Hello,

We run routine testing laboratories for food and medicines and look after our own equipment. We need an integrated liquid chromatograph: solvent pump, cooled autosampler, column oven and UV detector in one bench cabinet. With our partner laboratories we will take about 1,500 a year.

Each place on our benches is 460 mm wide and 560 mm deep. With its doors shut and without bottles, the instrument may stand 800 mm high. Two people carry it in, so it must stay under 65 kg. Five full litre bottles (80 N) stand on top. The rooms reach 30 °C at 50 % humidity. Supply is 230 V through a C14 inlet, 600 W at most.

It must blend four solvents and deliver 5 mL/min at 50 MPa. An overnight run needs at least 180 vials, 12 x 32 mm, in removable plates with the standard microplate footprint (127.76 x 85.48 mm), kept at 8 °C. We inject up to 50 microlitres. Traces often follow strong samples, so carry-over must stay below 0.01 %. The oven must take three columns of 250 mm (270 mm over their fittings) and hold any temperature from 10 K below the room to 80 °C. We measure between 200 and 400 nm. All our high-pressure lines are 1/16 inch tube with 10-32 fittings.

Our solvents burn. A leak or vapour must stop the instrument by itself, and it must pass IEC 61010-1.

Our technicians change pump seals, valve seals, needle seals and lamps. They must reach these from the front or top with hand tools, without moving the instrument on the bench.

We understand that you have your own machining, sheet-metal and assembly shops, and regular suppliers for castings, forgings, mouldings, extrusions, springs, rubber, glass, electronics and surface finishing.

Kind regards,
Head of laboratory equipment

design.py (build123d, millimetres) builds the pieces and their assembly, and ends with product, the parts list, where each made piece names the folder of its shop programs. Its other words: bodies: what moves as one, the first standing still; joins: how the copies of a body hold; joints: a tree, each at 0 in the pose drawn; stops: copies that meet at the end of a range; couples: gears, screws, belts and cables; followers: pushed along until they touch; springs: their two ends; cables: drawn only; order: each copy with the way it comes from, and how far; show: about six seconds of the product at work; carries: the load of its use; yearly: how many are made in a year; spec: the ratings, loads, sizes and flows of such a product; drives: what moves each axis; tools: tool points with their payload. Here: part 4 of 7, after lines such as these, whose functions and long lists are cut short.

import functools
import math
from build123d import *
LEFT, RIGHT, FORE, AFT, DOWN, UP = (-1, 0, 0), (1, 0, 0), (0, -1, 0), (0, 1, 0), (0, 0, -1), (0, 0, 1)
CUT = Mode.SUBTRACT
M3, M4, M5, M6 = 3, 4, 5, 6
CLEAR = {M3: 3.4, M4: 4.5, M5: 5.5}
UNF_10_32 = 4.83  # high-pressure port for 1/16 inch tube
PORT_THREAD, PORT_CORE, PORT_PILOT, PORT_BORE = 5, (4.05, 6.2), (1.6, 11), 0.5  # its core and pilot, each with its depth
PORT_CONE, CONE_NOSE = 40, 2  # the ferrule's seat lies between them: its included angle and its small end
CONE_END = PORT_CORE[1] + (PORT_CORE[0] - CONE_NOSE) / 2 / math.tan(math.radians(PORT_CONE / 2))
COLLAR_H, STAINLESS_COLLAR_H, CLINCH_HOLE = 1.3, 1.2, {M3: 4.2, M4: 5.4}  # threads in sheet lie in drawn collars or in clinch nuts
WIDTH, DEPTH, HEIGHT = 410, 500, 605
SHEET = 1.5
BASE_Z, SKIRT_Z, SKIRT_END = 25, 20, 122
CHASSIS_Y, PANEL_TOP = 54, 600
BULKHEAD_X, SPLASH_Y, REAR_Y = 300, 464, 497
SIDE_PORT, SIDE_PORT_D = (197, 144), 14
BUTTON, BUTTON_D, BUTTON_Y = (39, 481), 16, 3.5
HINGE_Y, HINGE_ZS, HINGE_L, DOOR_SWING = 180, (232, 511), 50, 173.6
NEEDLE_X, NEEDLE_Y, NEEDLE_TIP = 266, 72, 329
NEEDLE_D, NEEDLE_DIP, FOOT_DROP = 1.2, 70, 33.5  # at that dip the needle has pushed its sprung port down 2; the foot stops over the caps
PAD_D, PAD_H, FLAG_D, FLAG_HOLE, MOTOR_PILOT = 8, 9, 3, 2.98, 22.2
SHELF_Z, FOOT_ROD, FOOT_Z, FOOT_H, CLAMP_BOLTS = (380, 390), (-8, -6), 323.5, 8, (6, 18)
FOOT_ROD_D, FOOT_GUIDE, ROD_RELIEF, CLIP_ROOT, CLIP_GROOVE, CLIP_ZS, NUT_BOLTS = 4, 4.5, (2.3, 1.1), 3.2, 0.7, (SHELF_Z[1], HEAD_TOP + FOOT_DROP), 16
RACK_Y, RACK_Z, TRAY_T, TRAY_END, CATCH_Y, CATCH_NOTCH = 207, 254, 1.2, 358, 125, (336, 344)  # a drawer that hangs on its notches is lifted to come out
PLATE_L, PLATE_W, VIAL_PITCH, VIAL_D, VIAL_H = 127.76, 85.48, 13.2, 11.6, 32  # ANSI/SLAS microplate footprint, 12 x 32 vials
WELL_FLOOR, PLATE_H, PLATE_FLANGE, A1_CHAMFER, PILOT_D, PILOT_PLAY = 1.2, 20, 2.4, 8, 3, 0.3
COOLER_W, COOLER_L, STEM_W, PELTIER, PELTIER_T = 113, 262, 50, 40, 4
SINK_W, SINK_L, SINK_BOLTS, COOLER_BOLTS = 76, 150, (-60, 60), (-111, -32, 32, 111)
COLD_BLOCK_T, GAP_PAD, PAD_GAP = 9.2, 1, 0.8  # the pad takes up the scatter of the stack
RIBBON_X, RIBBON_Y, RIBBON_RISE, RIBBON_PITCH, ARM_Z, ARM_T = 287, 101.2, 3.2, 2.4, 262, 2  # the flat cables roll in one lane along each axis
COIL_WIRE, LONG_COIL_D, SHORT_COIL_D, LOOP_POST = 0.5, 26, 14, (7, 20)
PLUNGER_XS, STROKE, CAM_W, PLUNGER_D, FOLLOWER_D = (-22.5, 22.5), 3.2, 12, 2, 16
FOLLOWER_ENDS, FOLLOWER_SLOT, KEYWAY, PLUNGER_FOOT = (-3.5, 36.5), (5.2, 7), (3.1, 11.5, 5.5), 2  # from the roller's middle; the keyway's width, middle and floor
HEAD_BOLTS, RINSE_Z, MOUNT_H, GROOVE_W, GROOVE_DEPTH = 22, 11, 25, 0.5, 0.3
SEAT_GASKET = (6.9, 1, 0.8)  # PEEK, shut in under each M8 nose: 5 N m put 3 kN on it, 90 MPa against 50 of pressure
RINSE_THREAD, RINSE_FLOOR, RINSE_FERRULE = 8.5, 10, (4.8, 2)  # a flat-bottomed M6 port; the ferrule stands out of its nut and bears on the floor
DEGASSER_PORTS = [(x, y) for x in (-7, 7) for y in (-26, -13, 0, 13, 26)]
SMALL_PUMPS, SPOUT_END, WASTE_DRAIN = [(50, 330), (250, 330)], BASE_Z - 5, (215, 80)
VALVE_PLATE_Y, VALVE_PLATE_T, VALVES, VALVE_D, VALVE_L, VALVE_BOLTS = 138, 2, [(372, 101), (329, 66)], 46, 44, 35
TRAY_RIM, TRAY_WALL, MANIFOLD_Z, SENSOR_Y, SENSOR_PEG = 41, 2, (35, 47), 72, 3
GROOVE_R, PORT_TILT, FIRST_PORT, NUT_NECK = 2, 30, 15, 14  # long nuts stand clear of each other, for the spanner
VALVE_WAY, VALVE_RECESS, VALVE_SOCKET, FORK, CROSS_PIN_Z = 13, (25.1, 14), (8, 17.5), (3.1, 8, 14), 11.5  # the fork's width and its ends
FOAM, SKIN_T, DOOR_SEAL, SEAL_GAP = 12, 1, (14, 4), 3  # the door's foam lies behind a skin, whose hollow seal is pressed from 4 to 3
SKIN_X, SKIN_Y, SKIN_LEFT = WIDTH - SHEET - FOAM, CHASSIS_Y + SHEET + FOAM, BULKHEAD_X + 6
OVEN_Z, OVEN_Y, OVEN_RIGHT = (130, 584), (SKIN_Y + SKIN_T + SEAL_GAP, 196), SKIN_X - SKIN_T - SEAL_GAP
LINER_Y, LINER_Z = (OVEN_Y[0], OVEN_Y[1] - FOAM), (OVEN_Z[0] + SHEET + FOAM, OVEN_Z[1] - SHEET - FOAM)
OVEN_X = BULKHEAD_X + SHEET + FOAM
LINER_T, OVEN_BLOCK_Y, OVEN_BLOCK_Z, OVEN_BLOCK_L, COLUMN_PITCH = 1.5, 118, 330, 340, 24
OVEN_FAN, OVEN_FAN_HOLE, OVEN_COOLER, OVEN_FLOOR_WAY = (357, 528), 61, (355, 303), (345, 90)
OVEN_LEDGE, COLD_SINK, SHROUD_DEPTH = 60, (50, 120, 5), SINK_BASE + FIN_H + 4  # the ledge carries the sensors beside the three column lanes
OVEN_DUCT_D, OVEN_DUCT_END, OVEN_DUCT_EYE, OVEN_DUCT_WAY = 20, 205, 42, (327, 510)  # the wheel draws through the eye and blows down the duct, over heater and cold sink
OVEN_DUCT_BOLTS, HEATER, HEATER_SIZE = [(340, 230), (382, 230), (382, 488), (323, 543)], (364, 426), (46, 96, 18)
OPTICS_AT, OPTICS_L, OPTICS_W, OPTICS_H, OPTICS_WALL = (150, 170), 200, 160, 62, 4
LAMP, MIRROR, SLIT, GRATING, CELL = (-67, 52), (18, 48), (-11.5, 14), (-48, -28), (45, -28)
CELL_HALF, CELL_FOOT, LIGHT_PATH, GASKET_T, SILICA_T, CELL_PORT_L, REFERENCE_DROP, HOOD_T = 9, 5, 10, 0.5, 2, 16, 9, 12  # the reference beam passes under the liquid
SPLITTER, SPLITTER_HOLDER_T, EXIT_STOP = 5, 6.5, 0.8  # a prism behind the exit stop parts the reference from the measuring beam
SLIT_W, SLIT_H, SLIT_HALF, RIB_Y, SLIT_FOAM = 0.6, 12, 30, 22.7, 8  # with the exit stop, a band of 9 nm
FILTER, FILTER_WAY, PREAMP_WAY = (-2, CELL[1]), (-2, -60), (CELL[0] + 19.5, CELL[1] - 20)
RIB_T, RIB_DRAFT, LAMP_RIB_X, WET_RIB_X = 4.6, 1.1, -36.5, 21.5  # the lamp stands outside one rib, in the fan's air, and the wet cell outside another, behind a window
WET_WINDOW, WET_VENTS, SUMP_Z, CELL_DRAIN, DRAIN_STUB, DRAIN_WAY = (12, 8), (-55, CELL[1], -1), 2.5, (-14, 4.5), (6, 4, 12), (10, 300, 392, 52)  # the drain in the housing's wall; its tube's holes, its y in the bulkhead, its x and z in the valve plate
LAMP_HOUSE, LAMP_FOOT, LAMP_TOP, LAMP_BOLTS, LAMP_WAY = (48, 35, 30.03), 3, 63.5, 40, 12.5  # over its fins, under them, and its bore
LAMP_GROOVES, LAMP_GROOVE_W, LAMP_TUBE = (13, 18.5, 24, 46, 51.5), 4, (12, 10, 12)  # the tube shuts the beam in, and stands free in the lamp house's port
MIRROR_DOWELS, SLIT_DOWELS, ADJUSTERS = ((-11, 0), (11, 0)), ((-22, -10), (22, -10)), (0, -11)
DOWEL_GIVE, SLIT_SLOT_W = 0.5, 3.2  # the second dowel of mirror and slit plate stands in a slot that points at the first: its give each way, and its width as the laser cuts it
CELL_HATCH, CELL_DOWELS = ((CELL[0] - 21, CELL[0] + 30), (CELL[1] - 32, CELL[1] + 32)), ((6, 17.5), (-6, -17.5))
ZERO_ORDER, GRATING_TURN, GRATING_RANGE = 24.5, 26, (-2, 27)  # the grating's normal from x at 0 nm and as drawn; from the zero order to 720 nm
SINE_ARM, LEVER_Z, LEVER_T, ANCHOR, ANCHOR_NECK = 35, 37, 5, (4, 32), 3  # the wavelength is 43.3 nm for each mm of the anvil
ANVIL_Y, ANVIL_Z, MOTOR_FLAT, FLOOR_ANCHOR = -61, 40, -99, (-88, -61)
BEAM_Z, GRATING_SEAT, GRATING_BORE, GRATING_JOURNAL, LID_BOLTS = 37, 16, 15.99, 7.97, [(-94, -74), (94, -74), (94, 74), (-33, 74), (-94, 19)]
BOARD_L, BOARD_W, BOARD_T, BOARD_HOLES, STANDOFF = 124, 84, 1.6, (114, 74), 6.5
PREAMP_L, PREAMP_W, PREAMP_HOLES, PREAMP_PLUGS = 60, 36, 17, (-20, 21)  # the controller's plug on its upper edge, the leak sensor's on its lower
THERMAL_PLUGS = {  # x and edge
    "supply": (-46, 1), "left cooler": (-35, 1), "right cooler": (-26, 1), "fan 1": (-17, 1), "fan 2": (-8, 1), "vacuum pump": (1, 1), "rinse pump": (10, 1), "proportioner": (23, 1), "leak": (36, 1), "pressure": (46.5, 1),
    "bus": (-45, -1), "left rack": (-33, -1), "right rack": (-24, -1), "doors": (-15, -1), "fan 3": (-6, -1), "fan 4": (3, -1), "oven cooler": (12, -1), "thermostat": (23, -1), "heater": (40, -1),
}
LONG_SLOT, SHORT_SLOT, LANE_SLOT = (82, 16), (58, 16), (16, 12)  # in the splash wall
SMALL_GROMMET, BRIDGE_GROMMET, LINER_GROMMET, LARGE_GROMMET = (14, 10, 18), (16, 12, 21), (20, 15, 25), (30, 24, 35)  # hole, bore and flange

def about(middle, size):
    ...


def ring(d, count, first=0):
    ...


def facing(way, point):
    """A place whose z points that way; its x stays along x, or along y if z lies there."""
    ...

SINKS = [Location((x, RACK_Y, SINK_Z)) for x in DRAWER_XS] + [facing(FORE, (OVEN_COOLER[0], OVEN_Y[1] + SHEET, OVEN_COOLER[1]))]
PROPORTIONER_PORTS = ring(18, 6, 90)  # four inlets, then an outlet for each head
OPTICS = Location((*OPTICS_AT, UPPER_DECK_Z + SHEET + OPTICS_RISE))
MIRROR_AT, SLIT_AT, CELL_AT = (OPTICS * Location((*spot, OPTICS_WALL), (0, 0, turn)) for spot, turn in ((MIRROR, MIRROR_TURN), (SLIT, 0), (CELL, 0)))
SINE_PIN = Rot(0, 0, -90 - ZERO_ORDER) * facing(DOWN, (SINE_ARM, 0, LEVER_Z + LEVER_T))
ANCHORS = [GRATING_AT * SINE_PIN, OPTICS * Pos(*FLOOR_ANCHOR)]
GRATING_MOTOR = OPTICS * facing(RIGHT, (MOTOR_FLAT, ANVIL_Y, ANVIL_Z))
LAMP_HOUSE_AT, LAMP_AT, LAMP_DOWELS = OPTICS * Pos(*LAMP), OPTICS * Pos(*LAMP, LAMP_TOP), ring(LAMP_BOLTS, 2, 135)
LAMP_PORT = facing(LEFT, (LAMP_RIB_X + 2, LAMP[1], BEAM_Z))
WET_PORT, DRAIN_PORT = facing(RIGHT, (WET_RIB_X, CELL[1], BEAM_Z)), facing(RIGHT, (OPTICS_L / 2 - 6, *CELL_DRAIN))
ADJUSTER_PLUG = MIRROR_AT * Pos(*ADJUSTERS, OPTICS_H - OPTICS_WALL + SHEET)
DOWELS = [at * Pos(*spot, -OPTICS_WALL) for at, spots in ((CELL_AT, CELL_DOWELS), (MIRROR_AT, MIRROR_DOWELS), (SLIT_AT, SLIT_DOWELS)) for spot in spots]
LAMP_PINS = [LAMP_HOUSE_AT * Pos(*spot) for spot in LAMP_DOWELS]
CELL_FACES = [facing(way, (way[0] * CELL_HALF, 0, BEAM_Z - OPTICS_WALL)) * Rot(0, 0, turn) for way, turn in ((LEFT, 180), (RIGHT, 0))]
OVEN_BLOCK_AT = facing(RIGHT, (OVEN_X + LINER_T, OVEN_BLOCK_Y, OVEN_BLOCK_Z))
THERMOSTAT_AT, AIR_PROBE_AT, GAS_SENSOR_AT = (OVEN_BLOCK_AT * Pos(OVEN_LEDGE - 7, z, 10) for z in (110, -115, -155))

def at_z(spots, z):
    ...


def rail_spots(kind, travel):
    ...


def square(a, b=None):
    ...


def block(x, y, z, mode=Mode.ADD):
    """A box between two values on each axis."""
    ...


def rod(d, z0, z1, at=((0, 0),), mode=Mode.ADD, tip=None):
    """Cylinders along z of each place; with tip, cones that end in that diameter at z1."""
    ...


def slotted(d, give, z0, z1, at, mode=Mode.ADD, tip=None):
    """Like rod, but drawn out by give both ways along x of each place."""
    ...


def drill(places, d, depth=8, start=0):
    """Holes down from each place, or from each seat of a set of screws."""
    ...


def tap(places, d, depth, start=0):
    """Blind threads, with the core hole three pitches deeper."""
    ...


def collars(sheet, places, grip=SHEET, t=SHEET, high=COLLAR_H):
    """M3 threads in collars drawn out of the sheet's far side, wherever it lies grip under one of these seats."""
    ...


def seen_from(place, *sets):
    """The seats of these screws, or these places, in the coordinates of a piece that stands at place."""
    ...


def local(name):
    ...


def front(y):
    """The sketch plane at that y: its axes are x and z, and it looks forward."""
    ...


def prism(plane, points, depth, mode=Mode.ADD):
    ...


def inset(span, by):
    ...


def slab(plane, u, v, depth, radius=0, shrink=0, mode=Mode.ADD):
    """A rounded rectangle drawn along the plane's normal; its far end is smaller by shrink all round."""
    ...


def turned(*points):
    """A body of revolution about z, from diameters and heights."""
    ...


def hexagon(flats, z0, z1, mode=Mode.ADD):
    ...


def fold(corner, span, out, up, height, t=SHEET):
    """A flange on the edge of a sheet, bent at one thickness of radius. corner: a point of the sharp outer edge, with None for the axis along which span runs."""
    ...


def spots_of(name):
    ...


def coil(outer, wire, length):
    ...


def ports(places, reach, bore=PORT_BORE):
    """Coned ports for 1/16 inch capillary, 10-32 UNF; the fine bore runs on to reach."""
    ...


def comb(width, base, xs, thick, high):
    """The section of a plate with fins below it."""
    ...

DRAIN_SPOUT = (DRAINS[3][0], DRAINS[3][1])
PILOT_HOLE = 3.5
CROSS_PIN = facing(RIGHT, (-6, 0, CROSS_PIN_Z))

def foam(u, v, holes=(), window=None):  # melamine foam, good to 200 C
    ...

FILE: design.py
def make_back_foam():
    return foam((BULKHEAD_X + SHEET, WIDTH - 8), inset(OVEN_Z, 3), [(OVEN_FAN, OVEN_FAN_HOLE - 1)] + [(spot, 7) for spot in spots_of("cold sink") + spots_of("oven fan") + spots_of("heater") + OVEN_DUCT_BOLTS], OVEN_COOLER)


def make_shelf_foam():
    return foam((BULKHEAD_X + SHEET, OVEN_RIGHT), LINER_Y, [(OVEN_FLOOR_WAY, 12)])


def make_door_foam():
    return foam((SKIN_LEFT, SKIN_X), inset(OVEN_Z, 2), [(spot, 8) for spot in spots_of("door") + spots_of("door skin")])


def make_door_side_foam():
    return foam((CHASSIS_Y + 4, HINGE_Y - 3.5), inset(OVEN_Z, 2))


def make_door_skin():  # spray runs down it, over the seal, and into the tray
    zs = inset(OVEN_Z, 2)
    with BuildPart() as skin:
        block((SKIN_X - SKIN_T, SKIN_X), (SKIN_Y, HINGE_Y), zs)
        fold((SKIN_X, SKIN_Y, None), zs, FORE, LEFT, SKIN_X - SKIN_LEFT, SKIN_T)
        drill("door skin", CLEAR[M3])
    return skin.part


def make_door_seal():
    (wide, thick), x, y = DOOR_SEAL, SKIN_X - SKIN_T, SKIN_Y + SKIN_T
    zs, end = inset(LINER_Z, -2.5), LINER_Y[1] - LINER_T + thick - SEAL_GAP
    with BuildPart() as seal:
        prism(Plane.XY.offset(zs[0]), [(SKIN_LEFT, y), (x - 1, y), (x, y + 1), (x, end), (x - thick, end), (x - thick, y + thick), (SKIN_LEFT, y + thick)], zs[1] - zs[0])
        block((SKIN_LEFT + wide, x), (y, end - wide), inset(zs, wide), CUT)
    return seal.part


def make_oven_duct():  # the block's ledge is its left wall; the air leaves at its foot and rises past the columns
    right, top, ledge = OVEN_RIGHT - SHEET, LINER_Z[1] - LINER_T - 0.5, OVEN_X + LINER_T + 10.5
    with BuildPart() as duct:
        block((OVEN_X + 2 * LINER_T, right), (OVEN_DUCT_END, top), (0, LINER_T))
        fold((right, None, LINER_T), (OVEN_DUCT_END, top), RIGHT, DOWN, OVEN_DUCT_D + 1, LINER_T)
        block((OVEN_X, ledge), (OVEN_DUCT_END, OVEN_BLOCK_Z + OVEN_BLOCK_L / 2 + 0.5), (0, LINER_T), CUT)
        rod(OVEN_DUCT_EYE, 0, LINER_T, [OVEN_FAN], CUT)
        block(about(OVEN_DUCT_WAY[0], LANE_SLOT[0]), about(OVEN_DUCT_WAY[1], LANE_SLOT[1]), (0, LINER_T), CUT)
        drill(local("oven duct"), CLEAR[M3])
    return duct.part


OVEN_BLOCK_SECTION = [(OVEN_LEDGE if x == 42 else x, -z) for x, z in comb(84, 10, [k * COLUMN_PITCH for k in (-1.5, -0.5, 0.5, 1.5)], 3, 10)]


def make_oven_block():  # it carries the columns and evens their temperature; only the air heats it
    with BuildPart() as part:
        prism(front(OVEN_BLOCK_L / 2), OVEN_BLOCK_SECTION, OVEN_BLOCK_L)
        drill(local("oven block"), CLEAR[M3], 10)
        drill(seen_from(OVEN_BLOCK_AT, "clips", "oven sensors", [AIR_PROBE_AT]), M3, 12)
    return part.part


COLD_SINK_SECTION = [(x, -z) for x, z in comb(COLD_SINK[0], COLD_SINK[2], (-22, -14, -6, 6, 14, 22), 2, 15)]


def make_cold_block():
    with BuildPart() as part:
        block(about(0, PELTIER), about(0, PELTIER), (0, COLD_BLOCK_T))
    return part.part


def make_cold_sink():  # in the oven's air; its screws clamp block and module to the hot sink
    with BuildPart() as sink:
        prism(front(COLD_SINK[1] / 2), COLD_SINK_SECTION, COLD_SINK[1])
        drill(local("cold sink"), CLEAR[M3])
    return sink.part


def make_fan_shroud():
    xs, ys, back = about(0, SINK_W + 2 * SHEET), about(0, 76), -SHROUD_DEPTH - SHEET
    with BuildPart() as shroud:
        block(xs, ys, (back, -SHROUD_DEPTH))
        for x, side in zip(xs, (LEFT, RIGHT)):
            fold((x, None, back), ys, side, UP, -back - 0.5)
        rod(57, back, -SHROUD_DEPTH, mode=CUT)
        drill(local("shroud left") + local("shroud right"), CLEAR[M3])
        collars(shroud, seen_from(SINKS[2], "sink fan"), 25)
    return shroud.part


OVEN_TRAY_Z, OVEN_TRAY_WALL = LINER_Z[0] + LINER_T, 1.6


def oven_tray_body(wall=0):
    """Under the columns' fittings; with wall, the room inside it. Its spout drips into the valve tray."""
    with BuildPart() as body:
        slab(Plane.XY.offset(OVEN_TRAY_Z + wall), inset((OVEN_X + 4, OVEN_RIGHT - 0.5), wall), inset((LINER_Y[0] + 0.5, LINER_Y[1] - 4), wall), 9 - wall, 4 - wall, -0.05 * (9 - wall))
        rod(11.6 - 2 * wall, OVEN_TRAY_Z + wall, OVEN_Z[0] - 2, [OVEN_FLOOR_WAY], tip=11.1 - 2 * wall)
    return body.part


def make_oven_tray():
    with BuildPart() as tray:
        add(oven_tray_body())
        add(oven_tray_body(OVEN_TRAY_WALL), mode=CUT)
    return tray.part


# Detector

def optics_body(wall=0):
    """The optical housing, filled; with wall, the room inside it, with its posts, ribs and bearing boss."""
    with BuildPart() as body:
        slab(Plane.XY.offset(wall), inset(about(0, OPTICS_L), wall + 1.2), inset(about(0, OPTICS_W), wall + 1.2), OPTICS_H - wall, 6 - wall, -1.2)
        if wall:
            rod(7, OPTICS_H, wall, LID_BOLTS, CUT, tip=9.4)
            ribs = [(xs, about(RIB_Y, RIB_T)) for xs in ((-OPTICS_L / 2, SLIT[0] - 22), (SLIT[0] + 22, OPTICS_L / 2))]
            for xs, ys in ribs + [(about(LAMP_RIB_X, RIB_T), (RIB_Y - 1, OPTICS_W / 2)), (about(WET_RIB_X, RIB_T), (-OPTICS_W / 2, RIB_Y + 1))]:
                slab(Plane.XY.offset(wall), xs, ys, OPTICS_H - wall, shrink=RIB_DRAFT, mode=CUT)
            rod(24, wall, GRATING_SEAT, [GRATING], CUT, tip=23.4)
    return body.part


LAMP_CORNER = (-OPTICS_L / 2 - 10, LAMP_RIB_X - RIB_T / 2 + 0.2), (RIB_Y + RIB_T / 2 - 0.2, OPTICS_W / 2 + 10)


def cell_sump():
    """The wet room's floor lies lower, all round the cell's pad."""
    with BuildPart() as sump:
        slab(Plane.XY.offset(SUMP_Z), (WET_RIB_X + 4, OPTICS_L / 2 - OPTICS_WALL - 1.5), (CELL[1] - 34, CELL[1] + 36), OPTICS_WALL - SUMP_Z, 3, -0.2)
        slab(Plane.XY.offset(SUMP_Z), about(CELL[0], 2 * CELL_HALF + 3), about(CELL[1], 47), OPTICS_WALL - SUMP_Z, 2, 0.2, CUT)
    return sump.part


def optics_room():
    with BuildPart() as room:
        add(optics_body(OPTICS_WALL))
        rod(13, 0, GRATING_SEAT, [GRATING], tip=14.4)
        slab(Plane.XY.offset(OPTICS_WALL), *LAMP_CORNER, OPTICS_H - OPTICS_WALL, shrink=-RIB_DRAFT)
        add(cell_sump())
    return room.part


def optics_casting():
    with BuildPart() as casting:
        add(optics_body())
        add(optics_room(), mode=CUT)
    return casting.part


def make_optical_housing():
    with BuildPart() as housing:
        add(optics_casting())
        rod(GRATING_BORE, GRATING_SEAT - 10, GRATING_SEAT, [GRATING], CUT)  # two 688 bearings
        drill(seen_from(OPTICS, "optics", "lamp house"), CLEAR[M3])
        drill(seen_from(OPTICS, "mirror", "slit", "cell", "filter"), M3, 9)
        rod(FLAG_HOLE, 0, OPTICS_WALL, seen_from(OPTICS, DOWELS, LAMP_PINS), CUT)
        rod(LAMP_TUBE[0] + 0.1, -1, RIB_T, [LAMP_PORT], CUT)
        drill([WET_PORT], WET_WINDOW[1], RIB_T)
        rod(WET_WINDOW[0] + 0.1, 0, RIB_T, [WET_PORT], CUT)
        drill([facing(RIGHT, (OPTICS_L / 2, y, BEAM_Z)) for y in WET_VENTS], WET_WINDOW[0] + 2)
        rod(DRAIN_STUB[0] + 0.05, -2, 6, [DRAIN_PORT], CUT)
        rod(ANCHOR[0] - 0.02, 0, OPTICS_WALL, [FLOOR_ANCHOR], CUT)
        block((-OPTICS_L, MOTOR_FLAT), about(ANVIL_Y, 28), (0, OPTICS_H), CUT)
        rod(12.1, 0, 6, seen_from(OPTICS, [GRATING_MOTOR]), CUT)
        drill(seen_from(OPTICS, "grating motor"), M3, 7)
        tap(local("optics lid"), M3, SHEET + 6.5)
    return housing.part


def make_optics_lid():
    top = OPTICS_H + SHEET
    with BuildPart() as lid:
        slab(Plane.XY.offset(OPTICS_H), about(0, OPTICS_L), about(0, OPTICS_W), SHEET, 6)
        block(*LAMP_CORNER, (OPTICS_H, top), CUT)
        drill(local("optics lid"), CLEAR[M3])
        drill(seen_from(OPTICS, "cell cover"), CLINCH_HOLE[M3])
        drill(seen_from(OPTICS, [ADJUSTER_PLUG]), SIDE_PORT_D)  # the mirror is peaked through here, with the lamp burning
        rod(SMALL_GROMMET[0], OPTICS_H, top, [FILTER_WAY], CUT)
        slab(Plane.XY.offset(OPTICS_H), *CELL_HATCH, SHEET, 2, mode=CUT)
    return lid.part


LAMP_HOUSE_PORT = facing(RIGHT, (LAMP_HOUSE[0] / 2, 0, BEAM_Z))


def make_lamp_house():  # it centres the lamp on two dowels of the housing, and gives its heat to the fan's air
    (outer, root, bore), low = LAMP_HOUSE, OPTICS_WALL + LAMP_FOOT
    grooves = [p for z in LAMP_GROOVES for p in ((outer, z), (root, z), (root, z + LAMP_GROOVE_W), (outer, z + LAMP_GROOVE_W))]
    with BuildPart() as house:
        turned((0, low), (outer, low), *grooves, (outer, LAMP_TOP), (bore + 1, LAMP_TOP), (bore, LAMP_TOP - 0.5), (bore, LAMP_GROOVES[0]), (0, LAMP_GROOVES[0]))
        drill(local("lamp house"), M3, LAMP_GROOVES[0])
        rod(FLAG_D + 0.02, low, LAMP_GROOVES[0], LAMP_DOWELS, CUT)
        drill(seen_from(LAMP_HOUSE_AT, "lamp"), M3, 12)
        drill([LAMP_HOUSE_PORT], LAMP_WAY, outer / 2)
    return house.part


def make_lamp_foot():  # it keeps the lamp's heat out of the housing
    with BuildPart() as foot:
        rod(LAMP_HOUSE[0], 0, LAMP_FOOT)
        rod(LAMP_HOUSE[1] - 3, 0, LAMP_FOOT, mode=CUT)
        rod(CLEAR[M3], 0, LAMP_FOOT, ring(LAMP_BOLTS, 4, 45), CUT)
    return foot.part


def make_cell_cover():  # the cell comes out under it, with its board
    low = OPTICS_H + SHEET
    with BuildPart() as cover:
        slab(Plane.XY.offset(low), inset(CELL_HATCH[0], -6), inset(CELL_HATCH[1], -11), SHEET, 3)
        drill(local("cell cover"), CLEAR[M3])
        rod(SMALL_GROMMET[0], low, low + SHEET, [PREAMP_WAY], CUT)
        rod(5, low, low + SHEET, [(CELL[0] + side * CELL_PORT_X, CELL[1] + side * 13.8) for side in (-1, 1)], CUT)
    return cover.part


def make_slit_plate():  # it laps the rib on both sides; the foil is bonded in a jig that takes it by its dowel hole and slot
    with BuildPart() as plate:
        block(about(0, 2 * SLIT_HALF), (-17, SHEET), (0, SHEET))
        fold((None, SHEET, 0), about(0, 2 * SLIT_HALF), AFT, UP, OPTICS_H - OPTICS_WALL - 1)
        block(about(0, 6), (-1, 3), about(BEAM_Z - OPTICS_WALL, SLIT_H + 2), CUT)
        drill(local("slit"), CLEAR[M3])
        rod(FLAG_D + 0.02, 0, SHEET, SLIT_DOWELS[:1], CUT)
        slotted(SLIT_SLOT_W, DOWEL_GIVE, 0, SHEET, [Pos(*SLIT_DOWELS[1])], CUT)
    return plate.part


def make_slit_seal():  # squeezed between plate and rib, floor and lid, it lets no light past the slit
    with BuildPart() as seal:
        block(about(0, 2 * SLIT_HALF), (0, OPTICS_H - OPTICS_WALL), (-SLIT_FOAM, 0))
        block(about(5, 24), about(BEAM_Z - OPTICS_WALL, 20), (-SLIT_FOAM, 0), CUT)
    return seal.part


COLUMN_SECTION, GRATING_FACE, GRATING_ROOM = [(0, -10), (7.2, -10), (GRATING_JOURNAL, -9.6), (GRATING_JOURNAL, 0), (10, 0), (10, 1), (28, 1), (28, LEVER_Z), (0, LEVER_Z)], -5, 28


def make_grating_column():
    beam = BEAM_Z - GRATING_SEAT
    with BuildPart() as column:
        turned(*COLUMN_SECTION)
        block((GRATING_FACE, 15), (-15, 15), about(beam, GRATING_ROOM), CUT)
        tap(local("sine lever"), M3, LEVER_T + 8.5)
    return column.part


def make_sine_lever():  # a spring holds its pin against the motor's flat anvil, so there is no play
    pin = tuple(SINE_PIN.position)[:2]
    with BuildPart() as lever:
        with BuildSketch(Plane.XY.offset(LEVER_Z)):
            Circle(15)
            SlotCenterPoint((pin[0] / 2, pin[1] / 2), (0, 0), 12)
        extrude(amount=LEVER_T)
        drill(local("sine lever"), CLEAR[M3])
        rod(ANCHOR[0] - 0.02, 0, LEVER_T, [SINE_PIN], CUT)
    return lever.part


def anvil_at(turn):
    """How far the anvil stands from its place as drawn, at that turn of the grating."""
    return SINE_ARM * (math.sin(math.radians(GRATING_TURN + turn - ZERO_ORDER)) - math.sin(math.radians(GRATING_TURN - ZERO_ORDER)))


ANVIL_RANGE = [round(anvil_at(turn), 2) for turn in GRATING_RANGE]
NECKS = [(at * Pos(0, 0, ANCHOR[1] - ANCHOR_NECK)).position for at in ANCHORS]
HOOKS = [a + (b - a).normalized() * ANCHOR[0] / 2 for a, b in (NECKS, NECKS[::-1])]
LEVER_SPRING = (5, 0.5, round((HOOKS[1] - HOOKS[0]).length, 2))


def make_lever_spring():
    return coil(*LEVER_SPRING)


CELL_PORT_X = 4.4
CELL_PORTS = [Location((side * CELL_PORT_X, 0, BEAM_Z - OPTICS_WALL), (-side * PORT_TILT, 0, 0)) * Pos(0, 0, CELL_PORT_L) for side in (-1, 1)]  # they lean apart, for the spanner
CELL_TOP = BEAM_Z - OPTICS_WALL + CELL_PORT_L / math.cos(math.radians(PORT_TILT))


def make_flow_cell():  # a 1.25 x 10 mm bore, 12 microlitres; each window lies on a gasket, under a thick cushion that takes up the tolerances
    with BuildPart() as cell:
        eaves = CELL_TOP - 12 * math.tan(math.radians(PORT_TILT))
        prism(Plane.YZ.offset(-CELL_HALF), [(-12, 0), (12, 0), (12, eaves), (0, CELL_TOP), (-12, eaves)], 2 * CELL_HALF)
        block((-CELL_HALF, CELL_HALF), (-22, 22), (0, CELL_FOOT))
        fillet(cell.edges().filter_by(Axis.X).filter_by_position(Axis.Z, *about(CELL_FOOT, 2)).filter_by_position(Axis.Y, -13, 13), 3.1)
        drill(CELL_FACES, 8.1, CELL_HALF - LIGHT_PATH / 2)
        drill(CELL_FACES, 1.25, CELL_HALF)
        drill([CELL_FACES[1] * Pos(0, -REFERENCE_DROP)], 3, 2 * CELL_HALF)
        ports(CELL_PORTS, CELL_PORT_L)
        rod(FLAG_D + 0.02, 0, CELL_FOOT, CELL_DOWELS, CUT)
        drill(local("cell"), CLEAR[M3])
        drill(seen_from(CELL_AT, "preamp"), M3, 35)
    return cell.part


def window_outline(thick, beam, reference):
    with BuildPart() as plate:
        slab(Plane.XY, about(0, 24), (-REFERENCE_DROP - 6, 7), thick, 2)
        rod(beam, 0, thick, mode=CUT)
        rod(reference, 0, thick, [(0, -REFERENCE_DROP)], CUT)
        rod(CLEAR[M3], 0, thick, ring(PREAMP_HOLES, 2), CUT)
    return plate.part


def make_window_plate():
    return window_outline(SHEET, 4, 3)


SPLITTER_POCKET = about(0, SPLITTER + 0.1), (-REFERENCE_DROP - SPLITTER / 2 - 1.1, SPLITTER / 2 + 1.1)


def make_splitter_holder():  # its stop is the monochromator's exit
    with BuildPart() as holder:
        slab(Plane.XY, about(0, 24), (-REFERENCE_DROP - 6, 7), SPLITTER_HOLDER_T, 2)
        slab(Plane.XY, *SPLITTER_POCKET, SPLITTER + 0.1, 1, mode=CUT)
        rod(EXIT_STOP, 0, SPLITTER_HOLDER_T, mode=CUT)
        rod(CLEAR[M3], 0, SPLITTER_HOLDER_T, ring(PREAMP_HOLES, 2), CUT)
    return holder.part


def make_beam_splitter():  # its cemented face sends a tenth of the beam down to the slanted end, which sends it on through the reference bore
    half = SPLITTER / 2
    with BuildPart() as glass:
        prism(Plane.YZ.offset(-half), [(half, 0), (half, SPLITTER), (half - REFERENCE_DROP, SPLITTER), (-half - REFERENCE_DROP, 0)], SPLITTER)
    return glass.part


def make_diode_hood():
    return window_outline(HOOD_T, 7.5, 7.5)


# Circuit boards

SUPPLY_PEG = (THERMAL_PLUGS["supply"][0], BOARD_W / 2 - 6.6)  # of a Mini-Fit Jr. header


def board(length, width, holes, pegs=()):
    with BuildPart() as plate:
        block(about(0, length), about(0, width), (0, BOARD_T))
        rod(3.2, 0, BOARD_T, holes, CUT)
        for peg in pegs:
            rod(3, 0, BOARD_T, [peg], CUT)
    return plate.part


def make_motion_board():
    return board(BOARD_L, BOARD_W, square(*BOARD_HOLES))


def make_thermal_board():
    return board(BOARD_L, BOARD_W, square(*BOARD_HOLES), [SUPPLY_PEG])


def make_preamp_board():
    return board(PREAMP_L, PREAMP_W, ring(PREAMP_HOLES, 2))



@functools.cache
def make_screw(name):
    kind, d, length = screw_sizes(name)
    with BuildPart() as screw:
        if kind == "Cap":
            head = {M3: 5.5, M4: 7}[d]
            turned((0, -length), (0.77 * d, -length), (d, 0.12 * d - length), (d, 0), (head, 0), (head, 0.9 * d), (head - d / 6, d), (0, d))
            hexagon({M3: 2.5, M4: 3}[d], 0.45 * d, d, CUT)
        elif kind == "Button":
            turned((0, -length), (0.77 * d, -length), (d, 0.12 * d - length), (d, 0), (1.9 * d, 0), (1.9 * d, d / 12), (1.6 * d, 0.33 * d), (0.9 * d, 0.55 * d), (0, 0.55 * d))
            hexagon({M3: 2, M4: 2.5}[d], 0.2 * d, 0.55 * d, CUT)
        elif kind == "Countersunk":
            turned((0, -length), (0.77 * d, -length), (d, 0.12 * d - length), (d, -0.62 * d), (2.24 * d, 0), (0, 0))
            hexagon(2, -1.2, 0, CUT)
        elif kind == "Set":
            turned((0, -length), (0.77 * d, -length), (d, 0.12 * d - length), (d, 0), (0, 0))
            hexagon(1.5, -1.5, 0, CUT)
        elif kind == "Thumb":
            turned((0, -length), (d, -length), (d, 0), (10, 0), (10, 2.5), (9, 3), (0, 3))
        else:
            turned((0, -length), (0.6, -length), (d, 2.3 - length), (d, 0), (5.5, 0), (5.5, 1.4), (3.6, 2.4), (0, 2.4))
    return screw.part


def screw_sizes(name):
    d, length = name.split()[-1].lstrip("M").split("x")
    return name.split()[0], float(d), float(length)


@functools.cache
def make_ring(outer, bore, height):
    """Bearing rings, spacers, washers, standoffs, seals; without a bore, pins, magnets and windows."""
    with BuildPart() as part:
        rod(outer, 0, height)
        if bore:
            rod(bore, 0, height, mode=CUT)
    return part.part


@functools.cache
def make_box(length, width, height):
    with BuildPart() as part:
        block(about(0, length), about(0, width), (0, height))
    return part.part


def rail_section(kind, play):
    half, high = kind["width"] / 2 + play, kind["height"]
    side = [(half, -play), (half, 0.45 * high), (half - 0.9, 0.58 * high), (half - 0.9, 0.68 * high), (half, 0.8 * high), (half, high + play)]
    return side + [(-y, z) for y, z in side[::-1]]


def make_rail(kind, travel):
    length = travel + kind["block_l"]
    with BuildPart() as rail:
        prism(Plane.YZ.offset(-length / 2), rail_section(kind, 0), length)
        with Locations(*at_z(rail_spots(kind, travel), kind["height"])):
            CounterBoreHole(1.75, 3, kind["sink"])
    return rail.part


def make_rail_block(kind):
    low, length = kind["top"] - kind["height"] - 1.5, kind["block_l"]
    with BuildPart() as part:
        block(about(0, length - 12), about(0, kind["block_w"]), (low, kind["top"]))
        block(about(0, length), about(0, kind["block_w"] - 1), (low, kind["top"] - 0.5))
        prism(Plane.YZ.offset(-length / 2), rail_section(kind, 0.1), length, CUT)
        drill([Pos(*p, kind["top"]) for p in square(*kind["holes"])], M3, 3.5)
    return part.part

def make_end_pad():
    with BuildPart() as pad:
        turned((0, -3.5), (M3, -3.5), (M3, 0), (PAD_D, 0), (PAD_D, PAD_H), (0, PAD_H))
    return pad.part


def make_pilot_pin():
    knurl = PILOT_HOLE + 0.1  # it bites into the sheet
    with BuildPart() as pin:
        turned((0, 0), (knurl, 0), (knurl, TRAY_T), (PILOT_D, TRAY_T), (PILOT_D, 4.2), (1.4, 6), (0, 6))
    return pin.part


def make_ribbon_clamp():
    with BuildPart() as clamp:
        block((-14.5, 7), (-4, 4), (0, 5.5))
        block((-5.5, 5.5), (-4, 4), about(RIBBON_RISE, 2.2), CUT)
        rod(M3, 0, 5.5, [(-11, 0)], CUT)
    return clamp.part


def make_loop_post():
    d, height = LOOP_POST
    with BuildPart() as post:
        turned((0, -3.5), (M3, -3.5), (M3, 0), (d - 1, 0), (d - 1, height - 3), (2, height), (0, height))
        hexagon(d, 0, 5)
    return post.part


def make_loop_coil(d, first, last):
    length = (last - first).length
    with BuildPart() as loop:
        add(coil(d, COIL_WIRE, length - 6).moved(Pos(0, 0, 3)))
        for z, inward in ((0, 1), (length, -1)):
            rod(COIL_WIRE, z, z + 3.4 * inward)
            block((0, d / 2 - COIL_WIRE / 2), about(0, COIL_WIRE), about(z + (3 + COIL_WIRE / 2) * inward, COIL_WIRE))
    return loop.part


def between(first, last):
    return Plane(first, z_dir=last - first).location


def make_stepper(length, side=42.3, shaft=5):
    """NEMA 17, or NEMA 23 with its through holes; the socket for the lead is at -y."""
    large = side > 50
    with BuildPart() as motor:
        for z0, z1, corner in ((-8, 0, 3), (9 - length, -8, 5.5), (-length, 9 - length, 3)):
            half = side / 2
            prism(Plane.XY.offset(z0), [p for sx, sy, flip in ((1, 1, 1), (-1, 1, -1), (-1, -1, 1), (1, -1, -1)) for p in [(sx * half, sy * (half - corner)), (sx * (half - corner), sy * half)][::flip]], z1 - z0)
        rod(38.1 if large else 22, 0, 1.6 if large else 2)
        block((-8, 8), (-side / 2 - 4, -side / 2), (1 - length, 8 - length))
        rod(shaft + 0.2, -8, 2, mode=CUT)
        if large:
            rod(4.5, -5, 0, square(47.14), CUT)
            with Locations((0, 0, -length / 2 - 5)), GridLocations(49, 49, 2, 2):
                Box(11, 11, length, mode=CUT)
        else:
            rod(M3, -4.5, 0, square(31), CUT)
    return motor.part


def make_shaft(d, length, flat=True):
    with BuildPart() as shaft:
        turned((0, -7.9), (d, -7.9), (d, length - 0.4), (d - 0.8, length), (0, length))
        if flat:
            block((-d, d), (-d, 0.5 - d / 2), (3, length), CUT)
    return shaft.part


def make_lead_nut():
    with BuildPart() as nut:
        turned((6.1, SHELF_Z[0]), (9, SHELF_Z[0]), (9, SHELF_Z[1]), (21.5, SHELF_Z[1]), (21.5, SHELF_Z[1] + 4), (6.1, SHELF_Z[1] + 4))
        block(about(0, 22), about(0, 12), (SHELF_Z[0], SHELF_Z[1] + 4), Mode.INTERSECT)
        rod(M3, SHELF_Z[1], SHELF_Z[1] + 4, ring(NUT_BOLTS, 2), CUT)
    return nut.part


def make_valve_motor():
    with BuildPart() as motor:
        turned((8.2, 3), (25, 3), (25, 0), (42, 0), (42, -36), (0, -36), (0, -8), (8.2, -8))
        slab(Plane.XY.offset(-74), about(0, 42.3), about(0, 42.3), 38, 5)
        rod(34, -88, -74)
        rod(M4, -10.5, 0, ring(VALVE_BOLTS, 4, 45), CUT)
    return motor.part


def make_valve_motor_shaft():
    with BuildPart() as shaft:
        add(make_shaft(VALVE_SOCKET[0] - 0.02, 19, False))
        rod(FLAG_D + 0.03, 0, 12, [Pos(0, 0, VALVE_PLATE_T) * CROSS_PIN], CUT)  # the pin is set with retaining compound, so that no force goes through the gearbox
    return shaft.part


SHAFT_TAIL = -20


def make_grating_motor():
    with BuildPart() as motor:
        rod(26, -24, 0)
        slab(Plane.XY.offset(-1), about(0, 9), about(0, 42), 1, 4)
        block((-5, 5), (-18, -12), (-20, -10))
        rod(12, 0, 20)
        rod(4.1, SHAFT_TAIL, 20, mode=CUT)
        rod(6.2, SHAFT_TAIL + ANVIL_RANGE[0], SHAFT_TAIL + 2 + ANVIL_RANGE[1], mode=CUT)
        drill(local("grating motor"), CLEAR[M3], 1)
    return motor.part


def make_grating_shaft():
    face = seen_from(GRATING_MOTOR, ANCHORS[:1])[0].position.Z - ANCHOR[0] / 2
    with BuildPart() as shaft:
        turned((0, SHAFT_TAIL), (6, SHAFT_TAIL), (6, SHAFT_TAIL + 2), (4, SHAFT_TAIL + 2), (4, face - 4), (10, face - 4), (10, face), (0, face))
    return shaft.part


def make_anchor_pin():
    (d, length), neck = ANCHOR, about(ANCHOR[1] - ANCHOR_NECK, 1.2)
    with BuildPart() as pin:
        turned((0, 0), (d, 0), (d, neck[0]), (2.8, neck[0]), (2.8, neck[1]), (d, neck[1]), (d, length), (0, length))
    return pin.part


def make_order_filter():
    beam = BEAM_Z - OPTICS_WALL
    with BuildPart() as unit:
        block((-3, 11), (-17, 17), (0, 2))
        block((-3, 3), (-32, 17), (2, beam + 14))
        rod(18, 3, 15, [facing(RIGHT, (0, -22, beam))])
        block((-3, 3), about(0, 16), about(beam, 18), CUT)
        drill(local("filter"), CLEAR[M3])
    return unit.part


def make_slit():
    with BuildPart() as foil:
        block(about(0, 14), about(0, SLIT_H + 10), (0, 0.2))
        block(about(0, SLIT_W), about(0, SLIT_H), (0, 0.2), CUT)
    return foil.part


def toothed(teeth, pitch, face, start):
    """The rim of a timing pulley between its flanges."""
    d = teeth * pitch / math.pi - 0.255 * pitch
    with BuildSketch(Plane.XY.offset(start + 1)) as rim:
        Circle(d / 2)
        with PolarLocations(d / 2, teeth):
            Rectangle(0.75 * pitch, 0.6 * pitch, mode=CUT)
    extrude(rim.sketch, face, dir=UP)
    for z in (start, start + 1 + face):
        rod(round(d + 3.8), z, z + 1)


def make_pulley(teeth, pitch, bore, hub, screw):
    with BuildPart() as pulley:
        rod(hub, 0, 7)
        toothed(teeth, pitch, 3 * pitch + 1, 7)
        rod(bore, 0, 20, mode=CUT)
        drill(local(screw), M3, 7, -2)
    return pulley.part


def make_idler():
    with BuildPart() as wheel:
        toothed(20, 2, 7, 8)
        rod(5.05, 8, 17, mode=CUT)
    return wheel.part


def make_idler_stud():
    with BuildPart() as stud:
        turned((M4, 0), (10, 0), (10, 7.9), (5, 7.9), (5, 17.1), (8, 17.1), (8, 18), (0, 18), (0, 6), (M4, 6))
    return stud.part


def make_belt(r1, r2, distance, width, thick):
    a = math.asin((r1 - r2) / distance)
    with BuildPart() as belt:
        with BuildSketch():
            for grow, mode in ((thick, Mode.ADD), (0, CUT)):
                p, q = ((x + (r + grow) * math.sin(a), (r + grow) * math.cos(a)) for x, r in ((0, r1), (distance, r2)))
                with BuildLine():
                    Line(p, q)
                    ThreePointArc(q, (distance + r2 + grow, 0), (q[0], -q[1]))
                    Line((q[0], -q[1]), (p[0], -p[1]))
                    ThreePointArc((p[0], -p[1]), (-r1 - grow, 0), p)
                make_face(mode=mode)
        extrude(amount=width / 2, both=True)
    return belt.part


def make_home_sensor():
    with BuildPart() as sensor:
        block((-6.5, 6.5), (-3, 3), (0, 9.5))
        block((-2.5, 2.5), (-3, 3), (2.5, 9.5), CUT)
        block((-4, 4), (3, 11), (0, 2.5))
        rod(CLEAR[M3], 0, 2.5, [(0, 7)], CUT)
    return sensor.part


def make_reed_switch():
    with BuildPart() as reed:
        block((-9, 9), (-3.5, 3.5), (0, 5))
        block((9, 17), (-3.5, 3.5), (0, 3))
        rod(CLEAR[M3], 0, 3, [(13, 0)], CUT)
    return reed.part


def make_leak_sensor():
    with BuildPart() as sensor:
        block(about(0, 24), about(0, 12), (0, 6))
        rod(SENSOR_PEG - 0.15, 0, 5.5, mode=CUT, tip=SENSOR_PEG - 0.37)
    return sensor.part


def make_needle():
    with BuildPart() as needle:
        turned((0, NEEDLE_TIP), (0.3, NEEDLE_TIP), (NEEDLE_D, NEEDLE_TIP + 4.5), (NEEDLE_D, SHELF_Z[0]), (M5, SHELF_Z[0]), (M5, SHELF_Z[1]), (0, SHELF_Z[1]))
        hexagon(7, SHELF_Z[1], SHELF_Z[1] + 6)
    return needle.part


def make_e_clip():
    with BuildPart() as clip:
        rod(7, 0, 0.6)
        rod(3.2, 0, 0.6, mode=CUT)
        block((-1.35, 1.35), (0, 4), (0, 0.6), CUT)
    return clip.part


def make_vial():  # the cap's septum is pierced
    with BuildPart() as vial:
        turned((0, 0), (VIAL_D, 0), (VIAL_D, 22), (8, 24), (8, 26), (11, 26), (11, VIAL_H), (3, VIAL_H), (3, 29), (6, 29), (6, 23), (9.6, 21), (9.6, 1), (0, 1))
    return vial.part


def make_plunger(d, holder, length):
    with BuildPart() as plunger:
        turned((0, -6), (M5, -6), (M5, 0), (7, 0), (7, holder), (d, holder), (d, length), (0, length))
    return plunger.part


def make_pump_plunger():
    with BuildPart() as plunger:
        turned((0, 0), (11, 0), (11, PLUNGER_FOOT), (7, PLUNGER_FOOT), (7, 17), (PLUNGER_D, 17), (PLUNGER_D, 61), (0, 61))
    return plunger.part


def make_port_union():
    with BuildPart() as union:
        turned((0, SEAT_GASKET[2]), (6.6, SEAT_GASKET[2]), (6.6, 2.5), (8, 2.5), (8, 11), (0, 11))
        hexagon(10, 11, 21)
        rod(1, 0, 21, mode=CUT)
    return union.part


def check_valve(ball_z, marks):
    """Its ball lies under gravity on the lower end of its cage. Rings round the hexagon tell the two kinds apart."""
    with BuildPart() as valve:
        add(make_port_union())
        rod(2.4, *about(ball_z, 3), mode=CUT)
        with Locations(*[Pos(0, 0, z) for z in marks]):
            Torus(5.8, 0.6, mode=CUT)
    return valve.part


def make_inlet_valve():  # under the head; it passes from the hexagon to the nose
    return check_valve(5, [16])


def make_outlet_valve():  # on top of the head; it passes from the nose to the hexagon, which has a 10-32 socket
    with BuildPart() as valve:
        add(check_valve(8, [14, 18]))
        ports([Pos(0, 0, 21)], 12)
    return valve.part


def make_rinse_nut():
    ferrule, proud = RINSE_FERRULE
    with BuildPart() as nut:
        add(make_fitting(M6))
        turned((1.6, -RINSE_FLOOR), (ferrule, -RINSE_FLOOR), (ferrule, proud - RINSE_FLOOR), (M6, proud - RINSE_FLOOR), (M6, 0), (1.6, 0))
    return nut.part


def make_fitting(thread, tube=1.6, neck=1.5):
    """A tube nut; in a coned port, with its ferrule."""
    with BuildPart() as nut:
        rod(thread, -4.5, neck)
        hexagon(7, neck, neck + 4.5)
        if thread == UNF_10_32:
            rod(PORT_CORE[0] - 0.1, -4.5, -PORT_CORE[1])
            rod(PORT_CORE[0] - 0.1, -PORT_CORE[1], 0.25 - CONE_END, tip=CONE_NOSE + 0.08)
        if tube:
            rod(tube, -CONE_END, neck + 4.5, mode=CUT)
    return nut.part


def make_o_ring(bore, cord):
    with BuildPart() as seal:
        Torus((bore + cord) / 2, cord / 2)
    return seal.part


def make_insert():
    with BuildPart() as insert:
        turned((M3, 0), (M3 + 1, 0), (M3 + 1, -4), (M3, -4))
    return insert.part


def make_disc_spring(outer, bore, thick, high):  # as pressed
    with BuildPart() as disc:
        turned((bore, 0), (outer, high - thick), (outer, high), (bore, thick))
    return disc.part


def make_drain_elbow():
    with BuildPart() as elbow:
        outlet = [facing(AFT, (0, 0, -3.2))]
        rod(15, -7.5, 4.5)
        rod(8, 0, 25, outlet)
        rod(10.7, 0, 4.5, mode=CUT, tip=10.9)
        rod(7, -6.2, 0, mode=CUT)
        rod(5, 0, 25, outlet, CUT)
    return elbow.part


WASTE_INLETS = [((6 * k - 7, -9), 1.6) for k in range(4)] + [((11, 6), 4)]


def make_waste_manifold():  # closed, so that the tray stays dry for its sensor
    (low, top), hose = MANIFOLD_Z, tuple(a - b for a, b in zip(DRAIN_SPOUT, WASTE_DRAIN))
    with BuildPart() as manifold:
        slab(Plane.XY.offset(low), (-11, 31), (-14, 10), top - low, 3)
        rod(7.7, low, low - 8, tip=7.43)
        rod(7, top, top + 6, [hose])
        slab(Plane.XY.offset(low + 1.5), (-9.5, 29.5), (-12.5, 8.5), top - low - 3, 1.5, mode=CUT)
        rod(5, low - 8, low + 2, mode=CUT)
        rod(5, top - 2, top + 6, [hose], CUT)
        for spot, d in WASTE_INLETS:
            rod(d, top - 2, top, [spot], CUT)
    return manifold.part


def make_rubber_mount():
    with BuildPart() as mount:
        turned((M4, 0), (20, 0), (20, MOUNT_H), (M4, MOUNT_H), (M4, MOUNT_H + 8), (0, MOUNT_H + 8), (0, 6), (M4, 6))
    return mount.part


def make_foot():
    with BuildPart() as foot:
        turned((4.3, 0), (27, 0), (23, -BASE_Z + 1), (21, -BASE_Z), (11, -BASE_Z), (11, -6), (4.3, -6))
    return foot.part


def make_degasser():
    with BuildPart() as unit:
        block((-22, 22), (-46, 46), (-SHEET - 130, -SHEET))
        rod(9, -SHEET, 9, DEGASSER_PORTS)
        rod(3, 0, 9, DEGASSER_PORTS, CUT)
        drill(local("degasser"), M3, 8)
    return unit.part


def make_proportioner():
    with BuildPart() as valve:
        with Locations(Rot(0, 0, 45)):
            block((-13, 13), (-13, 13), (0, 22))
            for turn in (0, 90):
                with Locations(Rot(0, 0, turn)):
                    block((-31, 31), (-8, 8), (2, 19))
        rod(6, 22, 27, PROPORTIONER_PORTS)
        rod(M3, 0, 6, ring(14, 2), CUT)
    return valve.part


def make_pressure_sensor():
    with BuildPart() as sensor:
        rod(20, 0, 20)
        hexagon(19, 20, 32)
        rod(M3, 0, 6, ring(14, 2), CUT)
    return sensor.part


def make_small_pump():
    with BuildPart() as pump:
        block((-15, 15), (-46, 46), (0, 2))
        block((-15, 15), (-33, -3), (2, 42))
        rod(28, 0, 36, [facing(AFT, (0, -3, 17))])
        rod(4, 42, 50, [(-7, -18), (7, -18)])
        rod(CLEAR[M3], 0, 2, [(0, -40), (0, 40)], CUT)
    return pump.part


def make_supply():
    with BuildPart() as supply:
        block((-112.5, 112.5), (-62, 62), (0, 41))
        block((95.5, 112.5), (-60, 60), (16, 41), CUT)
        rod(60, 39, 41, [(26, 0)], CUT)
        rod(M4, 0, 4.5, square(150, 50), CUT)
    return supply.part


def make_fuse_block():
    with BuildPart() as fuses:
        slab(Plane.XY, about(0, 102), about(0, 20), 2, 3)
        slab(Plane.XY, about(0, 82), about(0, 44), 14, 2)
        slab(Plane.XY.offset(14), about(0, 78), about(0, 24), 16, 2)
        drill(local("fuse block"), CLEAR[M3])
    return fuses.part


def make_grommet(hole, bore, flange, t=SHEET):
    with BuildPart() as grommet:
        rod(flange, 0, 2, [(0, 0, 0), (0, 0, -t - 2)])
        fillet(grommet.edges().filter_by(GeomType.CIRCLE), 0.8)
        rod(hole, -t, 0)
        rod(bore, -t - 2, 2, mode=CUT)
        fillet(grommet.edges().filter_by(GeomType.CIRCLE).filter_by(lambda edge: edge.radius < bore / 2 + 0.01), 0.4)
    return grommet.part


def make_blind_grommet():  # its skin is pierced by the capillary
    with BuildPart() as grommet:
        add(make_grommet(*SMALL_GROMMET))
        turned((1.6, -1), (SMALL_GROMMET[1] + 1, -1), (SMALL_GROMMET[1] + 1, -0.5), (1.6, -0.5))
    return grommet.part


def make_edge_trim(length, height):
    """A length of U section, laid round a slot."""
    xs, ys = about(0, length), about(0, height)
    with BuildPart() as trim:
        block(xs, ys, (-SHEET, 0))
        for zs in ((0, 1), (-SHEET - 1, -SHEET)):
            block(inset(xs, -2), inset(ys, -2), zs)
        block(inset(xs, 1), inset(ys, 1), (-SHEET - 1, 1), CUT)
    return trim.part


def make_nut(d, flats, height):
    with BuildPart() as nut:
        hexagon(flats, 0, height)
        rod(d, 0, height, mode=CUT)
    return nut.part


def make_clinch_nut(d, body, height):
    with BuildPart() as nut:
        turned((d, -0.9), (CLINCH_HOLE[d], -0.9), (CLINCH_HOLE[d], 0), (body, 0), (body, height), (d, height))
    return nut.part


def make_ring_terminal():
    with BuildPart() as terminal:
        rod(9, 0, 0.8)
        block((-2, 2), (0, 9), (0, 0.8))
        block((-2, 2), (7, 15), (0, 4))
        rod(4.3, 0, 0.8, mode=CUT)
    return terminal.part


def make_controller():
    with BuildPart() as module:
        add(board(BOARD_L, BOARD_W, square(*BOARD_HOLES)))
        block((-8, 8), (-7, 7), (BOARD_T, 22))
        block((18, 48), (-15, 15), (BOARD_T, 10))
        block((-45, -15), (-30, -24), (BOARD_T, 10))
    return module.part


def make_lamp_supply():
    with BuildPart() as supply:
        block((-90, 90), (-42, 42), (0, 2))
        block((-78, 78), (-42, 42), (2, 48))
        drill(local("lamp supply"), CLEAR[M3])
    return supply.part


def make_lamp():
    with BuildPart() as lamp:
        turned((0, -48), (20, -48), (28, -42), (28, -10), (30, -10), (30, 0), (48, 0), (48, 3), (24, 3), (24, 14), (0, 14))
        drill(local("lamp"), CLEAR[M3])
    return lamp.part


def make_mirror():  # two screws of 0.25 pitch, reached from above, turn and tilt it against its springs: 0.6 degrees a turn
    screws_at = [(ADJUSTERS[0] + side * 3.5, ADJUSTERS[1]) for side in (-1, 1)]
    with BuildPart() as mirror_unit:
        block((-22, 22), (-8, 4), (0, 3))
        block((-14, 14), (-14, -8), (0, 47))
        block((-13, 13), (-8, -4), (20, 46))
        rod(25, -4, 0, [facing(AFT, (0, 0, BEAM_Z - OPTICS_WALL))])
        rod(5, 47, 51, screws_at)
        rod(2, 48.5, 51, screws_at, CUT)
        drill(local("mirror"), CLEAR[M3])
        rod(FLAG_D + 0.02, 0, 3, MIRROR_DOWELS[:1], CUT)
        slotted(FLAG_D + 0.02, DOWEL_GIVE, 0, 3, [Pos(*MIRROR_DOWELS[1])], CUT)
    return mirror_unit.part


def make_column_clip():
    with BuildPart() as clip:
        side = [(4.5, 0), (4.5, 10), (3.6, 11), (4.6, 12.5), (4.1, 12.5), (3.1, 11), (4, 9.8), (4, 0.5)]
        prism(front(5), side + [(-x, z) for x, z in side[::-1]], 10)
        rod(CLEAR[M3], 0, 0.5, mode=CUT)
    return clip.part


def make_column():
    with BuildPart() as column:
        rod(8, -112, 112)
        for end in (-1, 1):
            hexagon(10, *sorted((end * 112, end * 135)))
    return column.part


def make_air_heater():  # its finned core stands in a frame that doesn't conduct
    width, length, high = HEATER_SIZE
    with BuildPart() as heater:
        block(about(0, 12), about(0, length + 18), (0, 2))
        block(about(0, width), about(0, length), (0, 2))
        block(about(0, 8), about(0, length), (2, high))
        with Locations((0, 0, 1 + high / 2)), GridLocations(3, 1, 16, 1):
            Box(0.4, length, high - 2)
        drill(local("heater"), CLEAR[M3])
    return heater.part


def make_thermostat():
    with BuildPart() as stat:
        block((-8, 8), (-5, 24), (0, 1))
        rod(16, 1, 10, [(0, 14)])
        rod(CLEAR[M3], 0, 1, mode=CUT)
    return stat.part


def make_air_probe():  # its tip stands in the air beside the columns, on a stem that doesn't conduct
    with BuildPart() as probe:
        turned((0, -5), (M3, -5), (M3, 22), (2, 24), (0, 24))
        hexagon(7, 0, 6)
    return probe.part


def make_gas_sensor():
    with BuildPart() as sensor:
        block((-7, 7), (-5, 22), (0, 1))
        rod(12, 1, 14, [(0, 13)])
        rod(CLEAR[M3], 0, 1, mode=CUT)
    return sensor.part


def make_oven_fan():  # the motor stays outside, behind a plug of insulation
    with BuildPart() as motor:
        slab(Plane.XY, about(0, 68), about(0, 68), SHEET, 4)
        rod(OVEN_FAN_HOLE - 1, -SHEET - FOAM - LINER_T, 0)
        rod(42, SHEET, 36)
        rod(4.2, -20, 10, mode=CUT)
        drill(local("oven fan"), CLEAR[M3])
    return motor.part


def make_oven_fan_wheel():
    with BuildPart() as wheel:
        rod(4, -24, 9.9)
        rod(58, -18, -17)
        with Locations((0, 0, -25)), PolarLocations(21, 8):
            Box(15, 0.8, 14)
    return wheel.part


def make_hinge_leaf(fixed):
    """A concealed-leaf hinge; the fixed leaf has the pin and the outer knuckles."""
    side, third = (1 if fixed else -1), HINGE_L / 6
    with BuildPart() as leaf:
        block((-SHEET - 2, -SHEET), (side * 3, side * 15), about(0, HINGE_L))
        for span in ([(-3 * third, -third - 0.1), (third + 0.1, 3 * third)] if fixed else [(-third, third)]):
            rod(4.6, *span)
            block((-SHEET - 2, -SHEET), (0, side * 3), span)
        rod(2 if fixed else 2.06, *about(0, HINGE_L), mode=Mode.ADD if fixed else CUT)
        if fixed:
            drill(local("hinges"), CLEAR[M3], 2)
            rod(6.8, 0, -1.7, local("hinges"), CUT, tip=CLEAR[M3])
    return leaf.part


def make_button():
    with BuildPart() as button:
        turned((0, -16), (BUTTON_D, -16), (BUTTON_D, 0), (19.5, 0), (19, 1.5), (14.4, 1), (14.4, 0.2), (13.6, 0.2), (13.6, 1.6), (0, 2))
    return button.part


def make_hole_plug():
    with BuildPart() as plug:
        turned((0, -5), (SIDE_PORT_D - 1, -5), (SIDE_PORT_D + 0.7, -SHEET - 0.1), (SIDE_PORT_D - 0.1, -SHEET - 0.1), (SIDE_PORT_D - 0.1, 0), (SIDE_PORT_D + 2.5, 0), (SIDE_PORT_D + 2, 1), (0, 1))
        rod(SIDE_PORT_D - 2.4, -5, 0, mode=CUT)
    return plug.part


# Catalogue units

FAN_S = 60  # side of the square frame
FAN_T = 25  # depth of the frame
FAN_P = 50  # pitch of the four screw holes
FAN_HOLE = 4.3  # screw hole
FAN_FL = 4  # thickness of each of the two flanges
FAN_BORE = 57  # air duct's inner diameter
FAN_HUB = 31  # rotor hub's diameter
FAN_BLADES = 7  # blades
FAN_ARMS = 3  # struts that hold the motor
FAN_ARM = 3  # depth of the struts
FAN_WIRE = 1.2  # lead's outer diameter
